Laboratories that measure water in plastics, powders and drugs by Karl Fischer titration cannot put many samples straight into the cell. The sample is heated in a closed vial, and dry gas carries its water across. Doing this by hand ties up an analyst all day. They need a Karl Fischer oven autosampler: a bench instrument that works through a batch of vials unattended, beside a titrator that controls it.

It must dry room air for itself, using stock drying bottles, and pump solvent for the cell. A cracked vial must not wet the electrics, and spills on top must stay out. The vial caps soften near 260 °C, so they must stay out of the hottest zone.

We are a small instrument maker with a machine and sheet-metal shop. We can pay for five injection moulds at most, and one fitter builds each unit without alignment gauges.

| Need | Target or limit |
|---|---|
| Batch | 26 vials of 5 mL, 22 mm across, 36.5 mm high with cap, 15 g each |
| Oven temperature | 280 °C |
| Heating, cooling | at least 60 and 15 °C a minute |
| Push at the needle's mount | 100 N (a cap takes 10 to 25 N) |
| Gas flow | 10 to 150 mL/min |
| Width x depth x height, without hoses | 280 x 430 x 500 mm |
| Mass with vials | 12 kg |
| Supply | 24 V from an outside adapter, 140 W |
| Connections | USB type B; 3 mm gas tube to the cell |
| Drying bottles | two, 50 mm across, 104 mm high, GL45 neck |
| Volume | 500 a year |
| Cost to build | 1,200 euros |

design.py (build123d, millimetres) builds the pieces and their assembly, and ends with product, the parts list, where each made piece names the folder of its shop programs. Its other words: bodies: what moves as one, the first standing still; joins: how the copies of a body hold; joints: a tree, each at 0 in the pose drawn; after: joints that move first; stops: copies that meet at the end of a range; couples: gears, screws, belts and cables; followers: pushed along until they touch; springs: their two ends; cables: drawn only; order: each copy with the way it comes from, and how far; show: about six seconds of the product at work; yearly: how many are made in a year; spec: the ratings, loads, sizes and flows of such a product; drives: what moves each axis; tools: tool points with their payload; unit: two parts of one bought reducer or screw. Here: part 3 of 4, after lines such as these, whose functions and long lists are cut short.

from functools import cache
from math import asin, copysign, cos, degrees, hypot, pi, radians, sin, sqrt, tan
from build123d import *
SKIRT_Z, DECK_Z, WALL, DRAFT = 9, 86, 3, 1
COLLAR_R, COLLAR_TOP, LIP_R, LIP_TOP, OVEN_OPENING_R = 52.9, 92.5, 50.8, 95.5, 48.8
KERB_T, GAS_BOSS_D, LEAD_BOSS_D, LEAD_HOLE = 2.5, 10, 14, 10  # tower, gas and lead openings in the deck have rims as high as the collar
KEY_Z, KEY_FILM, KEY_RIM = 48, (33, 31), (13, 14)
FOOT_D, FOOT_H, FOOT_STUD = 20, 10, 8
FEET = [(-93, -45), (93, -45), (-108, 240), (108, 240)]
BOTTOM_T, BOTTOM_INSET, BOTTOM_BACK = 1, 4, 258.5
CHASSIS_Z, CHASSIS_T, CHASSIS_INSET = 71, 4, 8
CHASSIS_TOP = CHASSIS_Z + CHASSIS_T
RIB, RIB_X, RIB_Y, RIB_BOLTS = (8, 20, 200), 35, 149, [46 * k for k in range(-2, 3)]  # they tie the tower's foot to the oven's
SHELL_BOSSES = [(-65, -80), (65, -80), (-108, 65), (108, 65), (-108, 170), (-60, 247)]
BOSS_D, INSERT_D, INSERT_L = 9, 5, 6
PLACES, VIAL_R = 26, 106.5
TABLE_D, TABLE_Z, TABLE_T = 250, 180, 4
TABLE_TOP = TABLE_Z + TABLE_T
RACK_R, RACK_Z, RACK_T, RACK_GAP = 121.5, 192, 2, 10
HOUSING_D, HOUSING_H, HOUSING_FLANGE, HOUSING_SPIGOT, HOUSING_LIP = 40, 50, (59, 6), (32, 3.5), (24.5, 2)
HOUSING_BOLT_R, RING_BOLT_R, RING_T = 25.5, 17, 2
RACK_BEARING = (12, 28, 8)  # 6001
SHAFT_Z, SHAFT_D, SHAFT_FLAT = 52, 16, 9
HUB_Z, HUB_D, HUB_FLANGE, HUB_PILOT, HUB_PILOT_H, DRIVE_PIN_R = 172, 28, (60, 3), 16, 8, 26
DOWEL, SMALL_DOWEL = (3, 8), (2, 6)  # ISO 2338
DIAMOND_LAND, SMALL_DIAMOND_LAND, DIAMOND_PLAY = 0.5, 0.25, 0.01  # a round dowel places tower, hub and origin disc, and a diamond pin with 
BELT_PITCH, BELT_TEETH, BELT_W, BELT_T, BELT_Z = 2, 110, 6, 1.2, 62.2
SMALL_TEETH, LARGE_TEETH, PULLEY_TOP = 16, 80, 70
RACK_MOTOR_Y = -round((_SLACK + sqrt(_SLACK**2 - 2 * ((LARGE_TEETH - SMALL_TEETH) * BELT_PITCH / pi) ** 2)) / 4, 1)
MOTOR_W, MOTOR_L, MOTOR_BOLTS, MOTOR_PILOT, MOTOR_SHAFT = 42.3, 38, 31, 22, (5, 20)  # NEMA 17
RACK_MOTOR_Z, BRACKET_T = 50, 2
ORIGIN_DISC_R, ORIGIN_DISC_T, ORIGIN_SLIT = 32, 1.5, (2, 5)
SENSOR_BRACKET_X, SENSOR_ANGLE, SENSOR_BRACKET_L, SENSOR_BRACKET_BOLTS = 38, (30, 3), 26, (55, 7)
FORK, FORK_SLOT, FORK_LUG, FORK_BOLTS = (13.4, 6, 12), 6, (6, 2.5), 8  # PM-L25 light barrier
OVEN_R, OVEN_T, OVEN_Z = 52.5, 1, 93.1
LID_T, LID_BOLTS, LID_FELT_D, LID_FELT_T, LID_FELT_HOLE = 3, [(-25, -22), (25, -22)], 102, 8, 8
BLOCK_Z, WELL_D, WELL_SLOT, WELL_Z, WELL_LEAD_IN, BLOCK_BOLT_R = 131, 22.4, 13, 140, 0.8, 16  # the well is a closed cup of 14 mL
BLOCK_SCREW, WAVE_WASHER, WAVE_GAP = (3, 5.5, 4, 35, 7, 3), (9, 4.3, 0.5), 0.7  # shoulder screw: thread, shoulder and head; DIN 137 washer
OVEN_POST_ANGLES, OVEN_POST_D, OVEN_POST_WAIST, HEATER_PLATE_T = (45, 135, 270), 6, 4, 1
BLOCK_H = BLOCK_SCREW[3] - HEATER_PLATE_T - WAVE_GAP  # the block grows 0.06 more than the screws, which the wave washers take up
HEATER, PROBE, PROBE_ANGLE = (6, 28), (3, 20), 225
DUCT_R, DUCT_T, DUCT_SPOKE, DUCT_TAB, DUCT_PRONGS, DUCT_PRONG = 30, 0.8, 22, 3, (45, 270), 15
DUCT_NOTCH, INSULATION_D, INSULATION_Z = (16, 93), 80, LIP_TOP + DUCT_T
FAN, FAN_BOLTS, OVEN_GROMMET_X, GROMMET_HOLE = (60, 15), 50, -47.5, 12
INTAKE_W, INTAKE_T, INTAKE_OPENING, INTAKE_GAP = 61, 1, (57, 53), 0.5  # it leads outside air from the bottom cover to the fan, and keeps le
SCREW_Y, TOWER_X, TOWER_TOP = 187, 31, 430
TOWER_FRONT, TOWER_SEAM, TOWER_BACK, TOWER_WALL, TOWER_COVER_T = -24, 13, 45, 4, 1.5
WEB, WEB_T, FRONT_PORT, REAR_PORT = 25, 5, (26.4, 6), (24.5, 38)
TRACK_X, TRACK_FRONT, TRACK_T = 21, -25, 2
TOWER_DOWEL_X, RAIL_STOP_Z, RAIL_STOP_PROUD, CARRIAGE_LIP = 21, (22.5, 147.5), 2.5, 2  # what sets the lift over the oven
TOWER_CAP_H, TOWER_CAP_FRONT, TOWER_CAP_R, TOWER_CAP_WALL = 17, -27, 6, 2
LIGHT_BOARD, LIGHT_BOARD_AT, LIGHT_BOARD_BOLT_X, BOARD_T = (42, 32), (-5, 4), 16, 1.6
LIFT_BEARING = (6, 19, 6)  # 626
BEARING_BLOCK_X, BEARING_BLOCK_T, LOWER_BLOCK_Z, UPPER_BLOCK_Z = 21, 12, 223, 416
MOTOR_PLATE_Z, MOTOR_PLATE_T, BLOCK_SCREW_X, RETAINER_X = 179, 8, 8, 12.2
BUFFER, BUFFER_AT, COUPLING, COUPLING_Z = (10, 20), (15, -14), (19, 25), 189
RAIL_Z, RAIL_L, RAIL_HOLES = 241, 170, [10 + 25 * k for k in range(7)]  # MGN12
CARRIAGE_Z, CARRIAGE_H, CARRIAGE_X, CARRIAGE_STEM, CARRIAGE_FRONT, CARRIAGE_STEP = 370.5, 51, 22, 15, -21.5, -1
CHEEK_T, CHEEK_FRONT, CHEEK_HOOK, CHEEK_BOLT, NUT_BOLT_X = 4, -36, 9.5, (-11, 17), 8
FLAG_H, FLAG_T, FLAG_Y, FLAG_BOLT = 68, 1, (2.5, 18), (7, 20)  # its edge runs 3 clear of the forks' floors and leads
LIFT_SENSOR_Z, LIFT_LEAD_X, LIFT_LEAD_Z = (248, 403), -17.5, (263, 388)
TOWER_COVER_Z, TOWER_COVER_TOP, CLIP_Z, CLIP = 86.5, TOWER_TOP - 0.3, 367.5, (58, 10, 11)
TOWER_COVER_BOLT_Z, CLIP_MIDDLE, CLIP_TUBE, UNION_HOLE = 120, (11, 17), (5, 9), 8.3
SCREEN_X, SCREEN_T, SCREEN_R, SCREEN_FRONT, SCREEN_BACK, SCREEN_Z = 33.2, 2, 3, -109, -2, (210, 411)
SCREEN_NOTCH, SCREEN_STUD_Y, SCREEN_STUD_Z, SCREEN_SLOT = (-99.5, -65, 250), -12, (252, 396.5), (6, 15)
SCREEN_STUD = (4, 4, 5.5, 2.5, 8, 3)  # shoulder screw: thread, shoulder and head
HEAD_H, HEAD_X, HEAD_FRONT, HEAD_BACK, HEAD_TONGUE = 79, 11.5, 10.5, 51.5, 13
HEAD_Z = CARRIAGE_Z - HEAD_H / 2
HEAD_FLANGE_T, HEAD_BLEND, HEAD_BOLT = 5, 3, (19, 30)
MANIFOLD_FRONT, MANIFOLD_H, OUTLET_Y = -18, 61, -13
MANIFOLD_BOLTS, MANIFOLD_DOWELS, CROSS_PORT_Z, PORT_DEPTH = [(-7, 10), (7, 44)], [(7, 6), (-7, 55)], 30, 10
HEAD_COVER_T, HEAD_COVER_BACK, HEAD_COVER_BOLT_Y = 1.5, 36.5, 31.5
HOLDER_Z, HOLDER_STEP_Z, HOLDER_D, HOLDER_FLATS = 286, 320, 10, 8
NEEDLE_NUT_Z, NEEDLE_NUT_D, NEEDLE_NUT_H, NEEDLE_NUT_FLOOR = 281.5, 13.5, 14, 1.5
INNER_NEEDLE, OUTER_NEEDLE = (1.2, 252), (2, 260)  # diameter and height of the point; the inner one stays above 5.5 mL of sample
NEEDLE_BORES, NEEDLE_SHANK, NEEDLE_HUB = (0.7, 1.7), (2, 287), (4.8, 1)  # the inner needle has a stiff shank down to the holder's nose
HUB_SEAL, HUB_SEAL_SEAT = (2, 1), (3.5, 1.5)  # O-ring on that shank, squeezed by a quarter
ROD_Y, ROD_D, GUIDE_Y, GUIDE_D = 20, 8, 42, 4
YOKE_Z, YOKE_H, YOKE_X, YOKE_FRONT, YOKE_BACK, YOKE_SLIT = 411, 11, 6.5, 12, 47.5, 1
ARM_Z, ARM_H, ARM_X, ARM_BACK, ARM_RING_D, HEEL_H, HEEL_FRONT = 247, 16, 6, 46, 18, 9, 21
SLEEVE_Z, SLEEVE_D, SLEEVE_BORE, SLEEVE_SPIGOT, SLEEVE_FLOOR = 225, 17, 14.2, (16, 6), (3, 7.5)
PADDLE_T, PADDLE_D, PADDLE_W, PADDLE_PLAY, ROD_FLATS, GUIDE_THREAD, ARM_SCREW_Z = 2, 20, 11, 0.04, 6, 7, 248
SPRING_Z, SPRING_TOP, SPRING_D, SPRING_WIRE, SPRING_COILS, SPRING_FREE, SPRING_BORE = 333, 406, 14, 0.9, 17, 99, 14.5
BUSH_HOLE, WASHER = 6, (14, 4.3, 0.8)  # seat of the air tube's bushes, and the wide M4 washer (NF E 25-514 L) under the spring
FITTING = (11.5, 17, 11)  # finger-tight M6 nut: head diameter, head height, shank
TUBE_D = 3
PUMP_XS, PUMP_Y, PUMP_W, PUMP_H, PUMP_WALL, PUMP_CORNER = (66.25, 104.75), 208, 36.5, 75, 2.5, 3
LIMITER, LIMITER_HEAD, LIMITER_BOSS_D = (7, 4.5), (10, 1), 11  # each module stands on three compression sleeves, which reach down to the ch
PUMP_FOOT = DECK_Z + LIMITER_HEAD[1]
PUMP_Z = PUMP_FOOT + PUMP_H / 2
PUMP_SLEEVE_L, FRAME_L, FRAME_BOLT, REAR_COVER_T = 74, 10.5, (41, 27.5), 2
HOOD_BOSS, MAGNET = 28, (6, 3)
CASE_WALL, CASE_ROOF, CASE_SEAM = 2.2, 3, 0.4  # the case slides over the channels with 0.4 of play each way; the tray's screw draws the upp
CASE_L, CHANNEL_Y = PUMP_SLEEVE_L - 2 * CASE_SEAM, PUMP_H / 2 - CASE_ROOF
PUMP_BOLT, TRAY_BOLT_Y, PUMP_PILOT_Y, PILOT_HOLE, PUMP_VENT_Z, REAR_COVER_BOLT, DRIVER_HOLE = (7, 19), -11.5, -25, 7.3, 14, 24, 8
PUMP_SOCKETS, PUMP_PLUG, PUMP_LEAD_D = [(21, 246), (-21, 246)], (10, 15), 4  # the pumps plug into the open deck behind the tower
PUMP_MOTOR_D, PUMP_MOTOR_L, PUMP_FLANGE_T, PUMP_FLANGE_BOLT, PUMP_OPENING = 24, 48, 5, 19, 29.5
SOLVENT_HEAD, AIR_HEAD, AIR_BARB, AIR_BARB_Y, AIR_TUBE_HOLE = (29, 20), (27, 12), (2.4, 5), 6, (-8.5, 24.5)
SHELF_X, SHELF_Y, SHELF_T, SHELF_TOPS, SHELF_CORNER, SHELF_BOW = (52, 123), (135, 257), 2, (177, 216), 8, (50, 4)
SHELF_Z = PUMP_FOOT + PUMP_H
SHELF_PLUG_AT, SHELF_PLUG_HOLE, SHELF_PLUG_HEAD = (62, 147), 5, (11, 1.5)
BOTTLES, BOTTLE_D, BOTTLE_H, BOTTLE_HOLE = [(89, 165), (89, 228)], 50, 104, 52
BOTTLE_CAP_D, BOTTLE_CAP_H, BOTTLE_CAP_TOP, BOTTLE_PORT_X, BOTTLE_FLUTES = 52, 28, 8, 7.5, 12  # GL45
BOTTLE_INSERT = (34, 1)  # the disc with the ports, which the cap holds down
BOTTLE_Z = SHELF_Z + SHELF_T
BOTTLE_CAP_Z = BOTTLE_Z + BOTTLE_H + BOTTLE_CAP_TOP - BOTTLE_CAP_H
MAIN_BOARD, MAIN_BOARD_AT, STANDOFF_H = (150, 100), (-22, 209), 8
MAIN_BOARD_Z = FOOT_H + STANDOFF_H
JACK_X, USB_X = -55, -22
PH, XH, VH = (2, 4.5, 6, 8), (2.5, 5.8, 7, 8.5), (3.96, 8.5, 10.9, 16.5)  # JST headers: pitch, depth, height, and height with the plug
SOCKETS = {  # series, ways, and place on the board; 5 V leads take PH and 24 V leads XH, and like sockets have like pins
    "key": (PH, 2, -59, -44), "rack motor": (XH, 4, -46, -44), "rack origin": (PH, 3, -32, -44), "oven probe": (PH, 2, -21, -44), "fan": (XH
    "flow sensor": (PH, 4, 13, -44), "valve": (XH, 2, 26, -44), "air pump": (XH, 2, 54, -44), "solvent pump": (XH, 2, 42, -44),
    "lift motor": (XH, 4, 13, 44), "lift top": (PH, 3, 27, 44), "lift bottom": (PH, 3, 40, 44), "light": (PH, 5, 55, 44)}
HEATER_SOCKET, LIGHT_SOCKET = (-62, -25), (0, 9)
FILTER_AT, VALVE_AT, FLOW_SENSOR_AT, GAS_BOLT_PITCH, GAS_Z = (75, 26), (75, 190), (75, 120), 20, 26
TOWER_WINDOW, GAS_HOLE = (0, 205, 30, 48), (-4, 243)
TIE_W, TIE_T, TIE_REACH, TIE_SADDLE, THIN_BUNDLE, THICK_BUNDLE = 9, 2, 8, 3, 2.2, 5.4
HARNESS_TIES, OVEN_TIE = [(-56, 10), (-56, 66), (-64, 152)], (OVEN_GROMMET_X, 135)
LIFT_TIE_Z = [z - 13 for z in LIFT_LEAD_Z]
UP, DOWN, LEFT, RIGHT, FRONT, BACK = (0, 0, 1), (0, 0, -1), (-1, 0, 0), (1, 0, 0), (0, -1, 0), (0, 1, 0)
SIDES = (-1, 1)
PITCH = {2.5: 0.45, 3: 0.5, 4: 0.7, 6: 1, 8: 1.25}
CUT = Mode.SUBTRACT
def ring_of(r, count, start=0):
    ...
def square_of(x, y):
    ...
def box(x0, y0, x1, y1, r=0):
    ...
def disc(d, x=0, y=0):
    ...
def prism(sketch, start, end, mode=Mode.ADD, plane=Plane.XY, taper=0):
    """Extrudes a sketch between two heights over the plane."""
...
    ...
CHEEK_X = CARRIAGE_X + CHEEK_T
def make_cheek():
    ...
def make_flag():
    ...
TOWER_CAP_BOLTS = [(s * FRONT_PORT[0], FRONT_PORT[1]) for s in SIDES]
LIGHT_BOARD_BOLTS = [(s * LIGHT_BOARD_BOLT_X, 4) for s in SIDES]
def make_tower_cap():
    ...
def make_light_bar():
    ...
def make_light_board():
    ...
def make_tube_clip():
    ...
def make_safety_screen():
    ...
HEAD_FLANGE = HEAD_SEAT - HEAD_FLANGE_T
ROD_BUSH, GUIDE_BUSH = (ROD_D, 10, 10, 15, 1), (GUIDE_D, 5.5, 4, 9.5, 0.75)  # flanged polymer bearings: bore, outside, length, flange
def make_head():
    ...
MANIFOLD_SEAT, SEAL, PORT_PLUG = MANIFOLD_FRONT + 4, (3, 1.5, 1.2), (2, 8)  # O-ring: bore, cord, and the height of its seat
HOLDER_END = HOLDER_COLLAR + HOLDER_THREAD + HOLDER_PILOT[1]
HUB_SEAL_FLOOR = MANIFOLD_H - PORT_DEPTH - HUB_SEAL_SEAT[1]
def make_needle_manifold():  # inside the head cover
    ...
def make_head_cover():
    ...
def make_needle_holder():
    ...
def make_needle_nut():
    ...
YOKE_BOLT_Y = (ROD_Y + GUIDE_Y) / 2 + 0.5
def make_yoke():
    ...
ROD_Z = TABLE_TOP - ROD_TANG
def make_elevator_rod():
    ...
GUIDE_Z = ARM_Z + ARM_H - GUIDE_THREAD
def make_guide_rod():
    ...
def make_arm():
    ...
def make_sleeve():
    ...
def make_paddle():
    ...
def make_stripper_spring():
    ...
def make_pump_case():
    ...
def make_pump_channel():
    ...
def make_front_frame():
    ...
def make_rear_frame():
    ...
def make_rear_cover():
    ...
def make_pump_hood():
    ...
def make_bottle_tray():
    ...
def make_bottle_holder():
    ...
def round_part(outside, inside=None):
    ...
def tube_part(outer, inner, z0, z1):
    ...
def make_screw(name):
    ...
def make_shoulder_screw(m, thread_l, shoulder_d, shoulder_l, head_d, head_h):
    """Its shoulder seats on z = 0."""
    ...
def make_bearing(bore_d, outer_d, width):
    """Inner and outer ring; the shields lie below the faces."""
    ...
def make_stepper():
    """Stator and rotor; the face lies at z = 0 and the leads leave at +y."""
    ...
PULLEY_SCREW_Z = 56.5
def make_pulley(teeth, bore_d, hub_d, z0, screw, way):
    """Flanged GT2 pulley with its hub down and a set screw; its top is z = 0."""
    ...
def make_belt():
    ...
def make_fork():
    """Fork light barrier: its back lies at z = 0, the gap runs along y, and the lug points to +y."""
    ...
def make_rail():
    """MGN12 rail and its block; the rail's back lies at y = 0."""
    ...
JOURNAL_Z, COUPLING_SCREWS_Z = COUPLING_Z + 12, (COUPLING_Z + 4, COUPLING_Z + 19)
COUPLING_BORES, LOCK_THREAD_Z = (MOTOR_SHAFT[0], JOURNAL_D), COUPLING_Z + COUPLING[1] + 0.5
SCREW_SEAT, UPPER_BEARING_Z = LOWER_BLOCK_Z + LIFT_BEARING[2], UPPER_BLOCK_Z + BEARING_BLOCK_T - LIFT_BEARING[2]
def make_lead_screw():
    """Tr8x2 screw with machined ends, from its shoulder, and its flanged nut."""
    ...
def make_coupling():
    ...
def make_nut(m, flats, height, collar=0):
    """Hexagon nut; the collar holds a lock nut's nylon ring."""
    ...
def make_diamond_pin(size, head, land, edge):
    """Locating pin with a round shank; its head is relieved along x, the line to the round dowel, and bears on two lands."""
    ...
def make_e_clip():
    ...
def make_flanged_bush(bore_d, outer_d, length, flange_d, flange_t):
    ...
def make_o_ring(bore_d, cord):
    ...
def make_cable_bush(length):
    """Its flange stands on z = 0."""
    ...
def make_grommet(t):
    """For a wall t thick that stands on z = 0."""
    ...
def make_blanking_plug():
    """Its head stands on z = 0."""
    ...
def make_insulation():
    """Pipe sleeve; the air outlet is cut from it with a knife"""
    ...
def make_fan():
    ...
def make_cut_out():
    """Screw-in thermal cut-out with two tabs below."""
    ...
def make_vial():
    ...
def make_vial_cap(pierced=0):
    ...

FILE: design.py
def make_needle(d, tip_z, hub_z, hub_d, hub_h, bore_d, core, eyes, shank=None):
    """Non-coring cannula: a pencil point that closes on the core that passes it, with eyes in its side, and a thicker shank above; the hub's underside is z = 0."""
    tip, point = tip_z - hub_z, 1.5 * d + 0.5
    neck = [(d / 2, shank[1] - hub_z), (shank[0] / 2, shank[1] - hub_z + 1.5), (shank[0] / 2, 0)] if shank else [(d / 2, 0)]
    with BuildPart() as p:
        turned([(core / 2 + 0.04, tip), (d / 2, tip + point), *neck, (hub_d / 2, 0), (hub_d / 2, hub_h)],
               [(core / 2, tip), (core / 2, tip + point - 1), (bore_d / 2, tip + point), (bore_d / 2, hub_h)])
        bore([drilled((0, 0, tip + point + 1), way, 0.4 * d + 0.2, d) for way in eyes])
    return p.part


def make_fitting():
    """Fluted tube nut with its ferrule; the sealing face is z = 0."""
    d, h, shank = FITTING
    with BuildPart() as p:
        turned(steps(0, (4.8, 3.5), (6, shank), (d, shank + h), edge=0.6), [(1, 0), (1, 3), (TUBE_D / 2 + 0.05, 3), (TUBE_D / 2 + 0.05, shank + h)])
        with BuildSketch(Plane.XY.offset(shank)):
            with PolarLocations(d / 2 + 0.3, 12):
                Circle(0.7)
        extrude(amount=h, mode=CUT)
    return p.part


BOTTLE_ROOM = [(0, 3), (BOTTLE_D / 2 - 2, 3, 3), (BOTTLE_D / 2 - 2, 59, 15), (17, 73, 6)]


def make_bottle():
    r = BOTTLE_D / 2
    return round_part([(r, 0, 4), (r, 60, 15), (19.5, 73), (19.5, 75), (23.5, 75.5, 1.8), (23.5, 80, 1.8), (20.5, 80.5), (20.5, 85), (22.5, 86), (22.5, BOTTLE_H)], [(0, 0), *BOTTLE_ROOM, (17, BOTTLE_H)])


def make_desiccant():
    """The bed of loose beads in a bottle, as one solid"""
    with BuildPart() as p:
        spin([*BOTTLE_ROOM, (17, 84), (0, 84)])
        prism(disc(TUBE_D + 0.4, -BOTTLE_PORT_X), 6, 84, CUT)
    return p.part


def make_bottle_cap():
    r, h, seat = BOTTLE_CAP_D / 2, BOTTLE_CAP_H, BOTTLE_CAP_H - BOTTLE_CAP_TOP
    insert, rim = BOTTLE_INSERT[0] / 2, h - BOTTLE_INSERT[1]
    with BuildPart() as p:
        turned([(r + 0.5, 0), (r + 0.5, 3), (r - 0.3, 4), (r - 0.8, rim, 2), (insert, rim), (insert, h, 0.5)], [(22.5, 0), (22.5, seat), (0, seat), (0, h)])
        with BuildSketch(Plane.XY.offset(4.5)):
            with PolarLocations(r + 4.4, BOTTLE_FLUTES):
                Circle(5.8)
        extrude(amount=h, mode=CUT)
        bore([drilled((s * BOTTLE_PORT_X, 0, h), DOWN, d, depth, kind="flat") for s in SIDES for d, depth in ((6, BOTTLE_CAP_TOP - 1), (TUBE_D, BOTTLE_CAP_TOP))])
    return p.part


def make_pump(head_d, head_h, barbs=()):
    """A pump whose flange and head stand on z = 0, with the motor behind."""
    with BuildPart() as p:
        prism(box(-7, -PUMP_FLANGE_BOLT - 4, 7, PUMP_FLANGE_BOLT + 4, 4), 0, PUMP_FLANGE_T)
        turned([(PUMP_MOTOR_D / 2, -PUMP_MOTOR_L), (PUMP_MOTOR_D / 2, 0), (head_d / 2, 0), (head_d / 2, head_h, 2)])
        for y in barbs:
            prism(disc(AIR_BARB[0], 0, y), head_h, head_h + AIR_BARB[1])
            prism(disc(AIR_BARB[0] - 0.9, 0, y), head_h - 2, head_h + AIR_BARB[1], CUT)
        bore([drilled((0, s * PUMP_FLANGE_BOLT, 0), UP, 3, PUMP_FLANGE_T) for s in SIDES])
    return p.part


def make_union(length):
    """M8 x 1 bulkhead union with a push-in socket for the tube at each end; its head stands on z = 0."""
    return round_part([(4, -length), (4, 0), (7, 0), (7, 3)], [(TUBE_D / 2 + 0.05, -length), (TUBE_D / 2 + 0.05, 3)])


def make_gas_unit(w, length, h):
    """A valve or sensor body with a tube port at each end and two threads below."""
    z = GAS_Z - FOOT_H - BOTTOM_T
    with BuildPart() as p:
        prism(box(-w / 2, -length / 2, w / 2, length / 2, 2), 0, h)
        prism(disc(8, 0, z), -length / 2 - 6, length / 2 + 6, plane=Plane.XZ)
        prism(disc(TUBE_D + 0.1, 0, z), -length, length, CUT, Plane.XZ)
        bore([drilled((0, s * GAS_BOLT_PITCH / 2, 0), UP, 3, 7, kind="flat") for s in SIDES])
    return p.part


def make_connector(ways, pitch, depth, height, mated):
    """JST socket, and its keyed plug."""
    x, y = (ways - 1) * pitch / 2 + (2.45 if pitch == XH[0] else 1.95), depth / 2
    with BuildPart() as plug:
        prism(box(0.8 - x, 0.9 - y, x - 0.8, y - 0.9), 2, mated)
        prism(box(-0.6, -y, 0.6, 0), 2, height)
    with BuildPart() as socket:
        prism(box(-x, -y, x, y), 0, height)
        add(plug.part, mode=CUT)
    return socket.part, plug.part


def make_deck_socket(plug):
    """Round push-in socket for a plug; the deck's top is z = 0."""
    seat, flange = LEAD_HOLE / 2 + 0.04, COLLAR_TOP - DECK_Z
    with BuildPart() as p:
        turned([(seat - 0.4, -WALL), (seat, 1 - WALL), (seat, flange), (seat + 1, flange), (seat + 1, XH[2])])
        add(plug, mode=CUT)
    return p.part


def make_pump_plug(blade):
    """A keyed blade with a round grip, which is moulded onto the lead."""
    with BuildPart() as p:
        add(blade)
        turned(steps(XH[2], (PUMP_PLUG[0], XH[2] + PUMP_PLUG[1]), edge=1))
    return p.part


def make_limiter():
    """Headed compression sleeve; it stands on z = 0."""
    deck, top = DECK_Z - CHASSIS_TOP, PUMP_FOOT - CHASSIS_TOP
    return round_part(steps(0, (LIMITER[0], deck), (LIMITER_HEAD[0], top), edge=0.2), [(LIMITER[1] / 2, 0), (LIMITER[1] / 2, top)])


def make_cable_tie(bundle):
    """Screw-on mount with its tie, drawn tight round a bundle that runs along y; the screw is at the origin."""
    middle, half = (TIE_REACH, TIE_SADDLE + bundle / 2), TIE_W / 2
    with BuildPart() as p:
        prism(box(-half, -half, TIE_REACH, half, 1), 0, TIE_T)
        prism(box(TIE_REACH - 2.5, -half, TIE_REACH + 2.5, half), 0, TIE_SADDLE + 0.5)
        prism(disc(bundle + 2, *middle), -1.25, 1.25, plane=Plane.XZ)
        prism(disc(bundle, *middle), -half, half, CUT, Plane.XZ)
        bore([clear((0, 0, 0), UP, 3, TIE_T)])
    return p.part


def make_panel_socket(w, h, depth, mouth):
    """A socket at the board's edge, which opens toward +y."""
    with BuildPart() as p:
        prism(box(-w / 2, -depth, w / 2, 0), 0, h)
        prism(mouth, 0, depth - 4, CUT, Plane.XZ)
    return p.part


# Where things sit

def facing(at, way):
    return Location(Plane(at, z_dir=way))


def oven(z, x=0, y=0):
    """A point by the needle axis."""
    return x, VIAL_R + y, z


def tower(z, x=0, y=0):
    """A point by the lead screw."""
    return x, SCREW_Y + y, z


PANEL_Y = BOTTOM_BACK + 2 * BOTTOM_T
BOARD_TOP = MAIN_BOARD_Z + BOARD_T
CARRIAGE_TOP, MANIFOLD_TOP = CARRIAGE_Z + CARRIAGE_H / 2, HEAD_Z + MANIFOLD_H
PUMP_FACE, PUMP_BACK = (PUMP_Y + s * (PUMP_SLEEVE_L / 2 + FRAME_L) for s in SIDES)
PUMP_SEAT = PUMP_FACE + PUMP_WALL + PUMP_FLANGE_T
RETAINERS = [(tower(z, s * RETAINER_X), way) for z, way in ((LOWER_BLOCK_Z, DOWN), (UPPER_BLOCK_Z + BEARING_BLOCK_T, UP)) for s in SIDES]
STUDS = [(tower(z, s * TOWER_X, SCREEN_STUD_Y), (s, 0, 0)) for s in SIDES for z in SCREEN_STUD_Z]
BOTTLE_PORTS = [(x + s * BOTTLE_PORT_X, y, BOTTLE_CAP_Z + BOTTLE_CAP_H - BOTTLE_CAP_TOP + 1) for x, y in BOTTLES for s in SIDES]

FITTINGS = [oven(MANIFOLD_TOP - PORT_DEPTH + NEEDLE_HUB[1]), oven(MANIFOLD_TOP - PORT_DEPTH, 0, OUTLET_Y), *BOTTLE_PORTS]
INLET, OUTLET, INLET_L, OUTLET_L = (FILTER_AT[0], PANEL_Y, FILTER_AT[1]), tower(CLIP_Z + CLIP[2] / 2, CLIP_TUBE[0], TOWER_BACK + CLIP_TUBE[1]), 12, 16
MAGNETS = [  # the piece that each sits in, its face, and the way into that piece
    (f"{piece}-{n}", (x, PUMP_FACE, PUMP_Z + s * HOOD_BOSS), way) for n, x in enumerate(PUMP_XS, 1) for piece, way in (("Front frame", BACK), ("Pump hood", FRONT)) for s in SIDES]
CABLE_BUSHES = [  # the piece that each sits in, its seat, and the way its flange faces
    ("Front frame-2", (PUMP_XS[1] + AIR_TUBE_HOLE[0], PUMP_FACE, PUMP_Z + AIR_TUBE_HOLE[1]), FRONT), ("Rear frame-2", (PUMP_XS[1], PUMP_BACK + REAR_COVER_T, PUMP_Z), BACK),
    *[(f"Rear frame-{n}", (x, PUMP_BACK + REAR_COVER_T, PUMP_Z - PUMP_VENT_Z), BACK) for n, x in enumerate(PUMP_XS, 1)]]
THIN_TIE_SEATS, THICK_TIE_SEATS = ([Location(Plane((*tie_bolt(*at), CHASSIS_Z), x_dir=(-at[0], 0, 0), z_dir=DOWN)) for at in ties] for ties in (THIN_TIES, THICK_TIES))
THIN_TIE_SEATS += [Location(Plane(tower(z, LIFT_LEAD_X + TIE_REACH, WEB + WEB_T), x_dir=LEFT, z_dir=BACK)) for z in LIFT_TIE_Z]
SOCKETS_AT, SIGNAL_SOCKETS_AT = ({n: [(*on_board(*s[2:]), BOARD_TOP) for s in SOCKETS.values() if s[:2] == (series, n)] for n in ways} for series, ways in ((XH, (2, 4)), (PH, (2, 3, 4, 5))))
LIGHT_BOARD_Y, LIGHT_BOARD_Z = LIGHT_BOARD_AT[0], TOWER_TOP + LIGHT_BOARD_AT[1]
LIGHT_PLUG = tower(LIGHT_BOARD_Z + BOARD_T + 2.9, LIGHT_SOCKET[0], LIGHT_BOARD_Y + LIGHT_SOCKET[1])


def moved(at, way, distance):
    return tuple(a + w * distance for a, w in zip(at, way))


# Screws in turning and travelling parts and under the pumps, and the guide rod's thread, are set with thread locker (none goes into the oven), which is not listed
SCREWS = {  # what they hold: size, the way their heads face, and their seats
    "pillars": ("ISO4762 M4x12", UP, [(*at, CHASSIS_TOP) for at in FEET]),
    "ribs": ("ISO4762 M4x12", UP, [(*at, CHASSIS_TOP) for at in RIB_SCREWS]),
    "table posts": ("ISO10642 M4x12", DOWN, [(*at, CHASSIS_Z) for at in TABLE_POSTS]),
    "housing": ("ISO4762 M4x10", UP, [(*at, CHASSIS_TOP + HOUSING_FLANGE[1]) for at in HOUSING_BOLTS]),
    "bearing ring": ("ISO4762 M3x8", UP, [(*at, HOUSING_TOP + RING_T) for at in RING_BOLTS]),
    "origin disc": ("ISO7380 M4x8", DOWN, [(0, 0, SHAFT_Z - ORIGIN_DISC_T)]),
    "large pulley": ("ISO4026 M4x6", BACK, [(0, RACK_BEARING[0] / 2 + 5.5, PULLEY_SCREW_Z)]),
    "small pulley": ("ISO4026 M3x4", FRONT, [(0, RACK_MOTOR_Y - MOTOR_SHAFT[0] / 2 - 3.5, PULLEY_SCREW_Z)]),
    "rack motor": ("ISO4762 M3x6", UP, [(x, RACK_MOTOR_Y + y, RACK_MOTOR_Z + BRACKET_T) for x, y in MOTOR_HOLES]),
    "motor bracket": ("ISO7380 M4x6", DOWN, [(*at, CHASSIS_Z - BRACKET_T) for at in MOTOR_BRACKET_BOLTS]),
    "origin sensor": ("ISO4762 M3x6", LEFT, [(SENSOR_BRACKET_X - FORK_LUG[1], v, ORIGIN_Z + u) for u, v in FORK_HOLES]),
    "sensor bracket": ("ISO4762 M3x8", DOWN, [(*at, CHASSIS_Z - SENSOR_ANGLE[1]) for at in SENSOR_BRACKET_FEET]),
    "oven posts": ("ISO10642 M3x10", DOWN, [oven(CHASSIS_Z, *at) for at in OVEN_POSTS]),
    "fan": ("ISO4762 M3x20", DOWN, [oven(FAN_Z - INTAKE_T, *at) for at in FAN_HOLES]),
    "base ties": ("ISO7380 M3x6", DOWN, [(*at, CHASSIS_Z - TIE_T) for at in BASE_TIE_BOLTS]),
    "tower ties": ("ISO7380 M3x6", BACK, [tower(z, LIFT_LEAD_X + TIE_REACH, WEB + WEB_T + TIE_T) for z in LIFT_TIE_Z]),
    "shell": ("ISO4762 M4x10", DOWN, [(*at, CHASSIS_Z) for at in SHELL_BOSSES]),
    "table": ("ISO10642 M4x12", UP, [(*at, TABLE_TOP) for at in TABLE_POSTS]),
    "oven lid": ("ISO10642 M3x8", UP, [oven(TABLE_TOP, *at) for at in LID_BOLTS]),
    "hub": ("ISO4762 M4x20", UP, [(0, 0, RACK_Z)]),
    "rack": ("ISO7380 M3x6", DOWN, [(*at, RACK_Z) for at in RACK_SPACERS_AT]),
    **{name: ("ISO4762 M3x8", FRONT, [tower(RAIL_Z + z, 0, WEB - 3.5) for z in holes]) for name, holes in (("lower rail", RAIL_HOLES[:4]), ("upper rail", RAIL_HOLES[4:]))},
    "lift sensors": ("ISO4762 M3x6", FRONT, [tower(z, x, WEB - FORK_LUG[1]) for x, z in LIFT_SENSOR_BOLTS]),
    **{name: ("ISO4762 M4x12", BACK, [tower(z, s * BLOCK_SCREW_X, WEB + WEB_T) for s in SIDES]) for name, z in zip(("motor plate", "lower block", "upper block"), BLOCK_LEVELS)},
    "lower bearing": ("ISO4762 M3x6", DOWN, [moved(*r, 0.5) for r in RETAINERS[:2]]),
    "upper bearing": ("ISO4762 M3x6", UP, [moved(*r, 0.5) for r in RETAINERS[2:]]),
    "lift motor": ("ISO4762 M3x12", UP, [tower(MOTOR_PLATE_Z + MOTOR_PLATE_T, *at) for at in MOTOR_HOLES]),
    "coupling": ("ISO4026 M4x6", FRONT, [tower(z, 0, -d / 2 - 5.5) for z, d in zip(COUPLING_SCREWS_Z, COUPLING_BORES)]),
    "lead nut": ("ISO4762 M3x8", UP, [tower(CARRIAGE_TOP + 3.5, s * NUT_BOLT_X) for s in SIDES]),
    "carriage": ("ISO4762 M3x30", FRONT, [tower(CARRIAGE_Z + z, x, CARRIAGE_SEAT) for x, z in RAIL_BLOCK_HOLES]),
    **{name: ("ISO10642 M4x12", (a, 0, 0), [tower(CARRIAGE_Z + b * CHEEK_BOLT[1], a * CHEEK_X, CHEEK_BOLT[0]) for b in SIDES]) for name, a in (("left cheek", -1), ("right cheek", 1))},
    "flag": ("ISO7380 M3x6", LEFT, [tower(CARRIAGE_Z + s * FLAG_BOLT[1], -CARRIAGE_STEM - FLAG_T, FLAG_BOLT[0]) for s in SIDES]),
    "track cover": ("ISO7380 M4x8", FRONT, [tower(z, 0, TRACK_FRONT) for z in BLOCK_LEVELS[::2]]),
    "tower": ("ISO4762 M4x16", DOWN, [tower(CHASSIS_Z, *at) for at in TOWER_PORTS]),
    "tower cover": ("ISO7380 M3x6", BACK, [tower(TOWER_COVER_BOLT_Z, s * REAR_PORT[0], TOWER_BACK) for s in SIDES]),
    "tube clip": ("ISO10642 M3x16", BACK, [tower(CLIP_Z, s * REAR_PORT[0], TOWER_BACK + CLIP[1]) for s in SIDES]),
    "tower cap": ("ISO10642 M3x25", UP, [tower(TOWER_TOP + TOWER_CAP_H, *at) for at in TOWER_CAP_BOLTS]),
    "light board": ("TAPPING 2.2x6.5", DOWN, [tower(LIGHT_BOARD_Z, x, LIGHT_BOARD_Y + y) for x, y in LIGHT_BOARD_BOLTS]),
    "head": ("ISO10642 M4x12", FRONT, [oven(CARRIAGE_Z + z, x, HEAD_FLANGE) for x, z in square_of(*HEAD_BOLT)]),
    "manifold": ("ISO4762 M3x30", FRONT, [oven(HEAD_Z + z, x, MANIFOLD_SEAT) for x, z in MANIFOLD_BOLTS]),
    **{name: ("ISO7380 M4x6", (s, 0, 0), [oven(HEAD_Z + MANIFOLD_H / 2, s * (HEAD_X + HEAD_COVER_T), HEAD_COVER_BOLT_Y)]) for name, s in (("head cover left", -1), ("head cover right", 1))},
    "yoke": ("ISO10642 M4x12", RIGHT, [oven(YOKE_Z + YOKE_H / 2, YOKE_X, YOKE_BOLT_Y)]),
    "arm": ("ISO4026 M4x6", BACK, [oven(ARM_SCREW_Z, 0, ROD_Y + ROD_D / 2 + 5.5)]),
    "main board": ("ISO4762 M3x6", UP, [(*at, BOARD_TOP) for at in STANDOFFS]),
    "gas parts": ("ISO7380 M3x6", DOWN, [(*at, FOOT_H) for at in GAS_BOLTS]),
    "pumps": ("ISO4762 M4x20", UP, [(*at, PUMP_FOOT + CASE_WALL) for at in PUMP_FEET]),
    "pump pilots": ("ISO4762 M4x16", UP, [(*at, PUMP_FOOT) for at in PUMP_PILOTS]),  # the head locates the module's front
    "bottle holder": ("ISO7380 M4x10", UP, [(x, PUMP_Y + TRAY_BOLT_Y, BOTTLE_Z) for x in PUMP_XS]),
}
for n, x in enumerate(PUMP_XS, 1):
    SCREWS[f"pump {n}"] = ("ISO4762 M3x6", FRONT, [(x, PUMP_FACE, PUMP_Z + s * PUMP_FLANGE_BOLT) for s in SIDES])
    SCREWS[f"rear cover {n}"] = ("ISO10642 M2.5x6", BACK, [(x, PUMP_BACK + REAR_COVER_T, PUMP_Z + s * REAR_COVER_BOLT) for s in SIDES])
    for end, b in (("front", -1), ("rear", 1)):
        for side, a in (("left", -1), ("right", 1)):
            SCREWS[f"{end} frame {n} {side}"] = ("ISO10642 M2.5x6", (a, 0, 0), [(x + a * PUMP_W / 2, PUMP_Y + b * FRAME_BOLT[0], PUMP_Z + s * FRAME_BOLT[1]) for s in SIDES])
SCREW_KINDS = {"ISO4762": "Cap screw", "ISO10642": "Countersunk screw", "ISO7380": "Button screw", "ISO4026": "Set screw", "TAPPING": "Tapping screw"}


def screws(size):
    return [facing(at, way) * make_screw(size) for s, way, seats in SCREWS.values() if s == size for at in seats]


def several(part, places, turn=Location()):
    return [Pos(*at) * turn * part for at in places]


if __name__ == "__main__":
    stator, rotor = make_stepper()
    rack_inner, rack_outer = make_bearing(*RACK_BEARING)
    lift_inner, lift_outer = make_bearing(*LIFT_BEARING)
    rail, rail_block = make_rail()
    lead_screw, lead_nut = make_lead_screw()
    fork, cheek, vial, bottle_fill = make_fork(), make_cheek(), make_vial(), make_desiccant()
    bearing_block, channel, rod_bush = make_bearing_block(), make_pump_channel(), make_flanged_bush(*ROD_BUSH)
    buffer = round_part([(2, -6), (2, 0), (BUFFER[0] / 2, 0), (BUFFER[0] / 2, BUFFER[1], 2)])
    foot = round_part([(FOOT_D / 2 - 1.5, 0, 1.5), (FOOT_D / 2, FOOT_H), (2, FOOT_H), (2, FOOT_H + FOOT_STUD)])
    dowel, magnet, union_nut = round_part(steps(0, DOWEL, edge=0.3)), round_part(steps(0, MAGNET, edge=0.15)), make_nut(8, 13, 4)
    diamond_pin = make_diamond_pin(DOWEL, DOWEL[1] / 2, DIAMOND_LAND, 0.3)
    connectors, power_connector = {n: make_connector(n, *XH) for n in SOCKETS_AT}, make_connector(2, *VH)
    signal_connectors = {n: make_connector(n, *PH) for n in SIGNAL_SOCKETS_AT}
    vials = [(*at, TABLE_TOP) for at in ring_of(VIAL_R, PLACES, 90)]
    rack_bearings = [(0, 0, LOWER_BEARING_Z), (0, 0, HOUSING_TOP - RACK_BEARING[2])]
    lift_bearings = [tower(LOWER_BLOCK_Z), tower(UPPER_BEARING_Z)]
    bottles = [(*at, BOTTLE_Z) for at in BOTTLES]
    forward, backward, over = Rot(X=90), Rot(X=90) * Rot(Y=180), Rot(Y=180)
    assembly = Compound(children=[
        Pos() * make_base_shell(),  # Base shell-1
        *several(tube_part(INSERT_D, 4, -INSERT_L, 0), [(*at, CHASSIS_TOP) for at in SHELL_BOSSES], over),  # Insert
        Pos(Z=KEY_Z) * make_power_key(),  # Power key-1
        Pos(Z=CHASSIS_Z) * make_chassis_plate(),  # Chassis plate-1
        *several(make_chassis_rib(), [(s * RIB_X, RIB_Y, CHASSIS_Z - RIB[1] / 2) for s in SIDES], forward),  # Chassis rib
        Pos(*tower(CHASSIS_Z, *TOWER_DOWELS[0])) * dowel,  # Tower dowel-1
        Pos(*tower(CHASSIS_Z, *TOWER_DOWELS[1])) * diamond_pin,  # Tower diamond pin-1
        *several(make_grommet(CHASSIS_T), [oven(CHASSIS_Z, OVEN_GROMMET_X), *[(*at, CHASSIS_Z) for at in PUMP_SOCKETS], (*GAS_HOLE, CHASSIS_Z)]),  # Grommet
        *[seat * make_cable_tie(THIN_BUNDLE) for seat in THIN_TIE_SEATS],  # Lead tie
        *[seat * make_cable_tie(THICK_BUNDLE) for seat in THICK_TIE_SEATS],  # Harness tie
        *several(make_pillar(), [(*at, FOOT_H + BOTTOM_T) for at in FEET]),  # Pillar
        Pos(Z=FOOT_H) * make_bottom_cover(),  # Bottom cover-1
        *several(foot, FEET),  # Foot
        *several(tube_part(4.2, 3, 0, STANDOFF_H), [(*at, FOOT_H) for at in STANDOFFS]),  # Standoff
        Pos(*MAIN_BOARD_AT, MAIN_BOARD_Z) * make_main_board(),  # Main board-1
        Pos(*on_board(JACK_X, MAIN_BOARD[1] / 2), BOARD_TOP) * make_panel_socket(16, 15, 17.5, disc(10.4, 0, 7.5)),  # Supply socket-1
        Pos(*on_board(USB_X, MAIN_BOARD[1] / 2), BOARD_TOP) * make_panel_socket(12, 11, 16, box(-4.2, 1.6, 4.2, 9.4, 1)),  # USB socket-1
        Pos(*on_board(*HEATER_SOCKET), BOARD_TOP) * power_connector[0],  # Heater socket-1
        Pos(*on_board(*HEATER_SOCKET), BOARD_TOP) * power_connector[1],  # Heater plug-1
        *several(connectors[2][0], SOCKETS_AT[2]),  # Socket 2-way
        *several(connectors[2][1], SOCKETS_AT[2]),  # Plug 2-way
        *several(connectors[4][0], SOCKETS_AT[4]),  # Socket 4-way
        *several(connectors[4][1], SOCKETS_AT[4]),  # Plug 4-way
        *several(signal_connectors[2][0], SIGNAL_SOCKETS_AT[2]),  # Signal socket 2-way
        *several(signal_connectors[2][1], SIGNAL_SOCKETS_AT[2]),  # Signal plug 2-way
        *several(signal_connectors[3][0], SIGNAL_SOCKETS_AT[3]),  # Signal socket 3-way
        *several(signal_connectors[3][1], SIGNAL_SOCKETS_AT[3]),  # Signal plug 3-way
        *several(signal_connectors[4][0], SIGNAL_SOCKETS_AT[4]),  # Signal socket 4-way
        *several(signal_connectors[4][1], SIGNAL_SOCKETS_AT[4]),  # Signal plug 4-way
        *several(signal_connectors[5][0], SIGNAL_SOCKETS_AT[5]),  # Signal socket 5-way
        *several(signal_connectors[5][1], SIGNAL_SOCKETS_AT[5]),  # Signal plug 5-way
        facing(INLET, BACK) * make_union(INLET_L),  # Gas inlet-1
        facing(moved(INLET, FRONT, BOTTOM_T), FRONT) * union_nut,  # Inlet nut-1
        Pos(*VALVE_AT, FOOT_H + BOTTOM_T) * make_gas_unit(18, 30, 38),  # Gas valve-1
        Pos(*FLOW_SENSOR_AT, FOOT_H + BOTTOM_T) * make_gas_unit(22, 40, 24),  # Flow sensor-1

        Pos(Z=CHASSIS_TOP) * make_bearing_housing(),  # Bearing housing-1
        *several(rack_outer, rack_bearings),  # Rack bearing outer
        *several(rack_inner, rack_bearings),  # Rack bearing inner
        Pos(Z=LOWER_BEARING_Z + RACK_BEARING[2]) * make_bearing_spacer(),  # Bearing spacer-1
        Pos(Z=LOWER_BEARING_Z + RACK_BEARING[2]) * make_inner_spacer(),  # Inner spacer-1
        Pos(Z=HOUSING_TOP) * make_bearing_ring(),  # Bearing ring-1
        Pos(Z=SHAFT_Z) * make_rack_shaft(),  # Rack shaft-1
        Pos(Z=PULLEY_TOP) * make_shaft_spacer(),  # Shaft spacer-1
        Pos(Z=PULLEY_TOP) * make_pulley(LARGE_TEETH, RACK_BEARING[0], 25, SHAFT_Z + 0.5, 4, BACK),  # Large pulley-1
        Pos(Z=SHAFT_Z - ORIGIN_DISC_T) * make_origin_disc(),  # Origin disc-1
        Pos(*ORIGIN_DOWELS[0], SHAFT_Z - ORIGIN_DOWEL_PROUD) * round_part(steps(0, SMALL_DOWEL, edge=0.2)),  # Origin dowel-1
        Pos(*ORIGIN_DOWELS[1], SHAFT_Z - ORIGIN_DOWEL_PROUD + SMALL_DOWEL[1]) * Rot(Z=90) * over * make_diamond_pin(SMALL_DOWEL, ORIGIN_DOWEL_PROUD, SMALL_DIAMOND_LAND, 0.2),  # Origin diamond pin-1
        Pos(SENSOR_BRACKET_X, 0, CHASSIS_Z) * Rot(X=-90) * make_sensor_bracket(),  # Sensor bracket-1
        Pos(SENSOR_BRACKET_X, 0, ORIGIN_Z) * Rot(Y=-90) * fork,  # Light barrier-1
        Pos(0, RACK_MOTOR_Y, RACK_MOTOR_Z) * make_motor_bracket(),  # Motor bracket-1
        Pos(0, RACK_MOTOR_Y, RACK_MOTOR_Z) * stator,  # Stepper stator-1
        Pos(0, RACK_MOTOR_Y, RACK_MOTOR_Z) * rotor,  # Stepper rotor-1
        Pos(0, RACK_MOTOR_Y, PULLEY_TOP) * make_pulley(SMALL_TEETH, MOTOR_SHAFT[0], 13, SHAFT_Z + 2, 3, FRONT),  # Small pulley-1
        Pos(Z=BELT_Z) * make_belt(),  # Belt-1
        *several(make_table_post(), [(*at, CHASSIS_TOP) for at in TABLE_POSTS]),  # Table post
        Pos(Z=TABLE_Z) * make_table(),  # Table-1
        Pos(Z=TABLE_TOP) * make_hub_collar(),  # Hub collar-1
        Pos(*HUB_DOWELS[0], TABLE_Z - DOWEL[1] / 2) * dowel,  # Hub dowel-1
        Pos(*HUB_DOWELS[1], TABLE_Z - DOWEL[1] / 2) * Rot(Z=90) * diamond_pin,  # Hub diamond pin-1
        Pos(Z=HUB_Z) * make_rack_hub(),  # Rack hub-1
        Pos(0, -DRIVE_PIN_R, RACK_Z - HUB_FLANGE[1]) * dowel,  # Drive pin-1
        Pos(Z=RACK_Z) * make_lower_rack_disc(),  # Lower rack disc-1
        *several(make_rack_spacer(), [(*at, RACK_Z + RACK_T) for at in RACK_SPACERS_AT]),  # Rack spacer
        Pos(Z=RACK_Z + RACK_T + RACK_GAP) * make_upper_rack_disc(),  # Upper rack disc-1
        Pos(*vials[0]) * vial,  # Sample vial-1
        *several(vial, vials[1:]),  # Vial
        Pos(*vials[0]) * make_vial_cap(OUTER_NEEDLE[0] + 0.1),  # Pierced cap-1
        *several(make_vial_cap(), vials[1:]),  # Vial cap

        *several(make_oven_post(), [oven(CHASSIS_TOP, *at) for at in OVEN_POSTS]),  # Oven post
        Pos(*oven(BLOCK_Z - HEATER_PLATE_T)) * make_heater_plate(),  # Heater plate-1
        Pos(*oven(BLOCK_Z)) * make_heating_block(),  # Heating block-1
        *several(tube_part(*WAVE_WASHER[:2], 0, WAVE_WASHER[2]), [oven(BLOCK_Z + BLOCK_H, *at) for at in OVEN_POSTS]),  # Wave washer
        *several(make_shoulder_screw(*BLOCK_SCREW), [oven(BLOCK_Z - HEATER_PLATE_T, *at) for at in OVEN_POSTS]),  # Block screw
        *several(round_part(steps(0, HEATER, edge=0.3)), [oven(BLOCK_Z, *at) for at in HEATERS]),  # Cartridge heater
        Pos(*oven(BLOCK_Z, *PROBE_AT)) * round_part(steps(0, PROBE, edge=0.2)),  # Oven probe-1
        Pos(*oven(BLOCK_Z)) * make_cut_out(),  # Thermal cut-out-1
        Pos(*oven(CHASSIS_TOP)) * make_air_duct(),  # Air duct-1
        Pos(*oven(LIP_TOP)) * make_air_baffle(),  # Air baffle-1
        Pos(*oven(INSULATION_Z)) * make_insulation(),  # Insulation-1
        Pos(*oven(DUCT_TOP)) * make_lid_insulation(),  # Lid insulation-1
        Pos(*oven(FAN_Z)) * make_fan(),  # Fan-1
        Pos(*oven(FAN_Z)) * over * make_intake_duct(),  # Intake duct-1
        Pos(*oven(OVEN_Z)) * make_oven_housing(),  # Oven housing-1
        Pos(*oven(LID_Z)) * make_oven_lid(),  # Oven lid-1

        Pos(*tower(CHASSIS_TOP)) * make_tower_profile(),  # Tower profile-1
        Pos(*tower(TOWER_COVER_Z)) * make_tower_cover(),  # Tower cover-1
        Pos(*tower(TOWER_COVER_Z, 0, TRACK_FRONT + TRACK_T)) * forward * make_track_cover(),  # Track cover-1
        *[facing(tower(z, x, WEB - RAIL_STOP_PROUD), BACK) * dowel for x, z in RAIL_STOPS],  # Rail stop
        *[facing(tower(z, LIFT_SENSOR_X, WEB), BACK) * make_grommet(WEB_T) for z in LIFT_LEAD_Z],  # Web grommet
        Pos(*tower(RAIL_Z, 0, WEB)) * rail,  # Rail-1
        Pos(*tower(CARRIAGE_Z, 0, WEB)) * rail_block,  # Rail block-1
        Pos(*tower(LIFT_SENSOR_Z[0], LIFT_SENSOR_X, WEB)) * forward * Rot(Z=180) * fork,  # Light barrier-2
        Pos(*tower(LIFT_SENSOR_Z[1], LIFT_SENSOR_X, WEB)) * forward * fork,  # Light barrier-3
        Pos(*tower(MOTOR_PLATE_Z)) * make_motor_plate(),  # Motor plate-1
        Pos(*tower(MOTOR_PLATE_Z)) * stator,  # Stepper stator-2
        Pos(*tower(MOTOR_PLATE_Z)) * rotor,  # Stepper rotor-2
        Pos(*tower(COUPLING_Z)) * make_coupling(),  # Coupling-1
        Pos(*tower(LOWER_BLOCK_Z)) * bearing_block,  # Bearing block-1
        Pos(*tower(UPPER_BLOCK_Z + BEARING_BLOCK_T)) * over * bearing_block,  # Bearing block-2
        *several(lift_outer, lift_bearings),  # Screw bearing outer
        *several(lift_inner, lift_bearings),  # Screw bearing inner
        *[facing(*seat) * tube_part(7, 3.2, 0, 0.5) for seat in RETAINERS],  # Retaining washer
        Pos(*tower(LOWER_BLOCK_Z + BEARING_BLOCK_T, *BUFFER_AT)) * buffer,  # Buffer-1
        Pos(*tower(UPPER_BLOCK_Z, -BUFFER_AT[0], BUFFER_AT[1])) * over * buffer,  # Buffer-2
        Pos(*tower(SCREW_SEAT)) * lead_screw,  # Lead screw-1
        Pos(*tower(LOWER_BLOCK_Z)) * over * make_nut(6, 10, 5.2, 1.8),  # Lock nut-1
        Pos(*tower(CARRIAGE_TOP)) * lead_nut,  # Lead nut-1
        Pos(*tower(CARRIAGE_Z)) * make_carriage_block(),  # Carriage block-1
        Pos(*tower(CARRIAGE_Z)) * over * cheek,  # Cheek-1
        Pos(*tower(CARRIAGE_Z)) * cheek,  # Cheek-2
        Plane.YZ.offset(-CARRIAGE_STEM - FLAG_T).location * Pos(SCREW_Y, CARRIAGE_Z) * make_flag(),  # Flag-1
        Pos(*tower(TOWER_TOP)) * make_tower_cap(),  # Tower cap-1
        Pos(*tower(TOWER_TOP)) * make_light_bar(),  # Light bar-1
        Pos(*tower(LIGHT_BOARD_Z, 0, LIGHT_BOARD_Y)) * make_light_board(),  # Light board-1
        Pos(*LIGHT_PLUG) * Rot(X=-90) * connectors[4][0],  # Light socket-1
        Pos(*LIGHT_PLUG) * Rot(X=-90) * connectors[4][1],  # Light plug-1
        Pos(*tower(CLIP_Z, 0, TOWER_BACK)) * make_tube_clip(),  # Tube clip-1
        Pos(*OUTLET) * make_union(OUTLET_L),  # Gas outlet-1

        facing(moved(OUTLET, DOWN, CLIP[2]), DOWN) * union_nut,  # Outlet nut-1
        Pos(*tower(SCREEN_Z[0])) * make_safety_screen(),  # Safety screen-1
        *[facing(*seat) * make_shoulder_screw(*SCREEN_STUD) for seat in STUDS],  # Screen stud

        Pos(*oven(HEAD_Z)) * make_head(),  # Head-1
        Pos(*oven(HEAD_Z + HEAD_H, 0, ROD_Y)) * rod_bush,  # Rod bush-1
        Pos(*oven(HEAD_Z, 0, ROD_Y)) * over * rod_bush,  # Rod bush-2
        Pos(*oven(HEAD_Z + HEAD_H, 0, GUIDE_Y)) * make_flanged_bush(*GUIDE_BUSH),  # Guide bush-1
        Pos(*oven(HEAD_Z)) * make_needle_manifold(),  # Needle manifold-1
        *[facing(oven(HEAD_Z + z, x, HEAD_FRONT - DOWEL[1] / 2), BACK) * dowel for x, z in MANIFOLD_DOWELS],  # Manifold dowel
        facing(oven(HEAD_Z + CROSS_PORT_Z, 0, HEAD_FRONT - 0.3), FRONT) * round_part(steps(0, PORT_PLUG, edge=0.2)),  # Port plug-1
        Pos(*oven(HEAD_Z)) * make_head_cover(),  # Head cover-1
        *several(make_o_ring(*SEAL[:2]), [oven(HEAD_Z + HOLDER_END + SEAL[2] / 2), oven(HOLDER_Z - SEAL[2] / 2)]),  # Needle seal
        Pos(*oven(HOLDER_Z)) * make_needle_holder(),  # Needle holder-1
        Pos(*oven(NEEDLE_NUT_Z)) * make_needle_nut(),  # Needle nut-1
        Pos(*oven(NEEDLE_NUT_Z + NEEDLE_NUT_FLOOR)) * make_needle(*OUTER_NEEDLE, NEEDLE_NUT_Z + NEEDLE_NUT_FLOOR, 6.8, HOLDER_Z - SEAL[2] - NEEDLE_NUT_Z - NEEDLE_NUT_FLOOR, NEEDLE_BORES[1], INNER_NEEDLE[0] + 0.06, (LEFT, RIGHT)),  # Outer needle-1
        Pos(*oven(MANIFOLD_TOP - PORT_DEPTH)) * make_needle(*INNER_NEEDLE, MANIFOLD_TOP - PORT_DEPTH, *NEEDLE_HUB, NEEDLE_BORES[0], 0, (FRONT,), NEEDLE_SHANK),  # Inner needle-1
        Pos(*oven(HEAD_Z + HUB_SEAL_FLOOR + HUB_SEAL[1] / 2)) * make_o_ring(*HUB_SEAL),  # Hub seal-1
        *several(make_fitting(), FITTINGS),  # Tube nut
        Pos(*oven(YOKE_Z)) * make_yoke(),  # Yoke-1
        Pos(*oven(ROD_Z, 0, ROD_Y)) * make_elevator_rod(),  # Elevator rod-1
        Pos(*oven(GUIDE_Z, 0, GUIDE_Y)) * make_guide_rod(),  # Guide rod-1
        Pos(*oven(SPRING_Z - 1.4, 0, GUIDE_Y)) * make_e_clip(),  # E-clip-1
        Pos(*oven(SPRING_Z - WASHER[2], 0, GUIDE_Y)) * tube_part(*WASHER[:2], 0, WASHER[2]),  # Spring washer-1
        Pos(*oven(SPRING_Z, 0, GUIDE_Y)) * make_stripper_spring(),  # Stripper spring-1
        Pos(*oven(ARM_Z)) * make_arm(),  # Arm-1
        Pos(*oven(SLEEVE_Z)) * make_sleeve(),  # Sleeve-1
        Pos(*oven(TABLE_TOP - PADDLE_T)) * make_paddle(),  # Paddle-1

        *several(make_limiter(), [(*at, CHASSIS_TOP) for at in LIMITERS]),  # Compression sleeve
        *several(make_pump_case(), [(x, PUMP_Y, PUMP_Z) for x in PUMP_XS], forward),  # Pump case
        *several(channel, [(x, PUMP_Y, PUMP_Z - CHANNEL_Y) for x in PUMP_XS], forward),  # Pump channel
        *several(channel, [(x, PUMP_Y, PUMP_Z + CHANNEL_Y) for x in PUMP_XS], over * forward),  # Pump channel
        *[facing(*seat) * magnet for _, *seat in MAGNETS],  # Magnet
        *[facing(*seat) * make_cable_bush(5) for _, *seat in CABLE_BUSHES],  # Cable bush
        *several(make_deck_socket(connectors[2][1]), [(*at, DECK_Z) for at in PUMP_SOCKETS]),  # Pump socket
        *several(make_pump_plug(connectors[2][1]), [(*at, DECK_Z) for at in PUMP_SOCKETS]),  # Pump plug
        *several(make_front_frame(), [(x, PUMP_Y - PUMP_SLEEVE_L / 2, PUMP_Z) for x in PUMP_XS], forward),  # Front frame
        *several(make_rear_frame(), [(x, PUMP_Y + PUMP_SLEEVE_L / 2, PUMP_Z) for x in PUMP_XS], backward),  # Rear frame
        *several(make_rear_cover(), [(x, PUMP_BACK, PUMP_Z) for x in PUMP_XS], backward),  # Rear cover
        *several(make_pump_hood(), [(x, PUMP_FACE, PUMP_Z) for x in PUMP_XS], forward),  # Pump hood
        Pos(PUMP_XS[0], PUMP_SEAT, PUMP_Z) * forward * make_pump(*SOLVENT_HEAD),  # Solvent pump-1
        Pos(PUMP_XS[1], PUMP_SEAT, PUMP_Z) * forward * make_pump(*AIR_HEAD, (-AIR_BARB_Y, AIR_BARB_Y)),  # Air pump-1
        Pos(SHELF_X[0], SHELF_Y[0], SHELF_Z) * make_bottle_holder(),  # Bottle holder-1
        Pos(SHELF_X[0], SHELF_Y[0], SHELF_Z) * make_bottle_tray(),  # Bottle tray-1
        *several(make_blanking_plug(), [(*SHELF_PLUG_AT, z) for z in SHELF_TOPS]),  # Blanking plug
        *several(make_bottle(), bottles),  # Bottle
        Pos(*bottles[0]) * bottle_fill,  # Molecular sieve-1
        Pos(*bottles[1]) * Rot(Z=180) * bottle_fill,  # Silica gel-1
        *several(make_bottle_cap(), [(*at, BOTTLE_CAP_Z) for at in BOTTLES]),  # Bottle cap
        *several(tube_part(TUBE_D, 2, 8 - BOTTLE_H, 1), [moved(BOTTLE_PORTS[k], DOWN, 1) for k in (0, 3)]),  # Dip tube

        *screws("ISO4762 M3x6"),  # Cap screw M3x6
        *screws("ISO4762 M3x8"),  # Cap screw M3x8
        *screws("ISO4762 M3x12"),  # Cap screw M3x12
        *screws("ISO4762 M3x20"),  # Cap screw M3x20
        *screws("ISO4762 M3x30"),  # Cap screw M3x30
        *screws("ISO4762 M4x10"),  # Cap screw M4x10
        *screws("ISO4762 M4x12"),  # Cap screw M4x12
        *screws("ISO4762 M4x16"),  # Cap screw M4x16
        *screws("ISO4762 M4x20"),  # Cap screw M4x20
        *screws("ISO10642 M2.5x6"),  # Countersunk screw M2.5x6
        *screws("ISO10642 M3x8"),  # Countersunk screw M3x8
        *screws("ISO10642 M3x10"),  # Countersunk screw M3x10
        *screws("ISO10642 M3x16"),  # Countersunk screw M3x16
        *screws("ISO10642 M3x25"),  # Countersunk screw M3x25
        *screws("ISO10642 M4x12"),  # Countersunk screw M4x12
        *screws("ISO7380 M3x6"),  # Button screw M3x6
        *screws("ISO7380 M4x6"),  # Button screw M4x6
        *screws("ISO7380 M4x8"),  # Button screw M4x8
        *screws("ISO7380 M4x10"),  # Button screw M4x10
        *screws("ISO4026 M3x4"),  # Set screw M3x4
        *screws("ISO4026 M4x6"),  # Set screw M4x6
        *screws("TAPPING 2.2x6.5"),  # Tapping screw 2.2x6.5
    ])


# The product

def copies(name, count, first=1):
    return [f"{name}-{k}" for k in range(first, first + count)]


def pins(name):
    return [f"{name} dowel-1", f"{name} diamond pin-1"]


def screw_name(size):
    return f"{SCREW_KINDS[size.split()[0]]} {size.split()[1]}"


def screws_of(*uses):
    names, counts = [], {}
    for use, (size, _, seats) in SCREWS.items():
        names += copies(screw_name(size), len(seats), counts.get(size, 0) + 1) * (use in uses)
        counts[size] = counts.get(size, 0) + len(seats)
    return names


def put(names, way=None, travel=40, **more):
    return {"put": [names] if isinstance(names, str) else names, **({"from": way, "travel": travel} if way else {}), **more}


def drive(use, travel=None, **more):
    size, way, _ = SCREWS[use]
    return put(screws_of(use), way, travel or float(size.split("x")[1]) + 4, **more)


def group(name, *its_steps):
    return {"group": name, "steps": list(its_steps)}


def made(material, finish, **more):
    return {"material": material, "finish": finish, **more}


def bought(name, finish, grams=None, **more):
    return {"bought": name, "finish": finish, **({"grams": grams} if grams else {}), **more}


def thread(d, start, end, male=False, pitch=None):
    return {"male": male, "d": d, "pitch": pitch or PITCH[d], "from": start, "to": end}


def lead(d, finish, *points):
    """A cable or tube through (place, direction), on the frame unless a body is named first."""
    return {"d": d, "finish": finish, "through": [list(p) if len(p) == 3 else ["frame", *p] for p in points]}


def twin(*points):
    """A red and a black core side by side."""
    return [lead(1.3, colour, *[(moved(at, (1, 1, 0), 0.5 * s), way) for at, way in points]) for s, colour in zip(SIDES, ("red plastic", BLACK))]


def plug_in(name, way=BACK, dx=0, z=44):
    """The last two points of a lead that comes along a way and drops into its plug on the main board."""
    series, _, *at = SOCKETS.get(name, (VH, 2, *HEATER_SOCKET))
    (x, y), top = on_board(*at), BOARD_TOP + series[3]
    return (moved((x + dx, y, z), way, top - z), way), ((x + dx, y, top), DOWN)


def tied(ties, bundle, dx=0, dz=0):
    """The points of a lead in ties under the chassis."""
    return [((x + dx, y + s * TIE_W / 2, CHASSIS_Z - TIE_SADDLE - bundle / 2 + dz), BACK) for x, y in ties for s in SIDES]


def from_oven(x, y, dx=0, name="heater"):
    """From the notch in the air duct through the chassis and a tie to the main board."""
    return ((oven(88, 2 - DUCT_R, y), LEFT), (oven(CHASSIS_TOP + 1, OVEN_GROMMET_X + x, y), DOWN), (oven(CHASSIS_Z - 4, OVEN_GROMMET_X + x, y), DOWN),
            *tied([OVEN_TIE], THICK_BUNDLE, 0.6 * x, 0.6 * y), *plug_in(name, BACK, dx))


def down_the_tower(x, z, name):
    y = TOWER_BACK - 8
    return (tower(z, x, y), DOWN), (tower(DECK_Z + 10, x / 2, y), DOWN), (tower(CHASSIS_Z - 6, x / 2, y), DOWN), *plug_in(name, z=42)


AL, AL_SHEET, AL_PROFILE, STEEL_SHEET, STAINLESS, STAINLESS_SHEET = "aluminium 6061-T6", "aluminium 5052-H32", "aluminium 6063-T6", "steel DC01", "stainless steel 303", "stainless steel 304"
WHITE, WHITE_PLASTIC, GREY, BLUE, MILKY, BLACK, WIRE = "#ececee paint", "#ececee plastic", "#9ba0a7 paint", "#1c3260 anodised", "#dfe4ea plastic", "black plastic", "grey plastic"
MADE = {
    "Base shell": made("PC-ABS V0", WHITE_PLASTIC), "Chassis plate": made(AL_SHEET, "aluminium"), "Pillar": made(AL, "aluminium"),
    "Bottom cover": made("galvanised steel DX51D", "zinc steel"), "Main board": made("FR4", "green plastic"),
    "Bearing housing": made(AL, "aluminium"), "Bearing spacer": made(AL, "aluminium"), "Bearing ring": made(AL_SHEET, "aluminium"),
    "Rack shaft": made(STAINLESS, "stainless steel"), "Shaft spacer": made(AL, "aluminium"), "Origin disc": made(STAINLESS_SHEET, "stainless steel"),
    "Sensor bracket": made(AL_PROFILE, "aluminium"), "Motor bracket": made(AL_SHEET, "aluminium"), "Table post": made(AL, "aluminium"),
    "Table": made(AL_SHEET, "aluminium"), "Hub collar": made(AL, "aluminium"), "Rack hub": made(AL, "aluminium"),
    "Lower rack disc": made(AL_SHEET, BLUE), "Upper rack disc": made(AL_SHEET, BLUE), "Rack spacer": made(AL, BLUE),
    "Oven post": made(STAINLESS, "stainless steel"), "Heater plate": made(STAINLESS_SHEET, "stainless steel"), "Heating block": made(AL, "aluminium"),
    "Air duct": made(STAINLESS_SHEET, "stainless steel"), "Oven housing": made(STEEL_SHEET, WHITE), "Oven lid": made(STEEL_SHEET, WHITE),
    "Tower profile": made(AL_PROFILE, WHITE), "Tower cover": made(AL_SHEET, WHITE), "Track cover": made(AL_SHEET, "#b9bcc2 paint"),
    "Motor plate": made(AL, "aluminium"), "Bearing block": made(AL, "aluminium"), "Carriage block": made(AL, "aluminium"), "Cheek": made(AL, WHITE),
    "Flag": made(STAINLESS_SHEET, "stainless steel"), "Tower cap": made("PC-ABS V0", WHITE_PLASTIC), "Light bar": made("PC", "colourless opal plastic, lit #19dc19"),
    "Light board": made("FR4", "green plastic"), "Tube clip": made("acetal (POM)", WHITE_PLASTIC), "Safety screen": made("acrylic", "clear"),
    "Head": made(AL, WHITE), "Head cover": made(AL_SHEET, GREY),
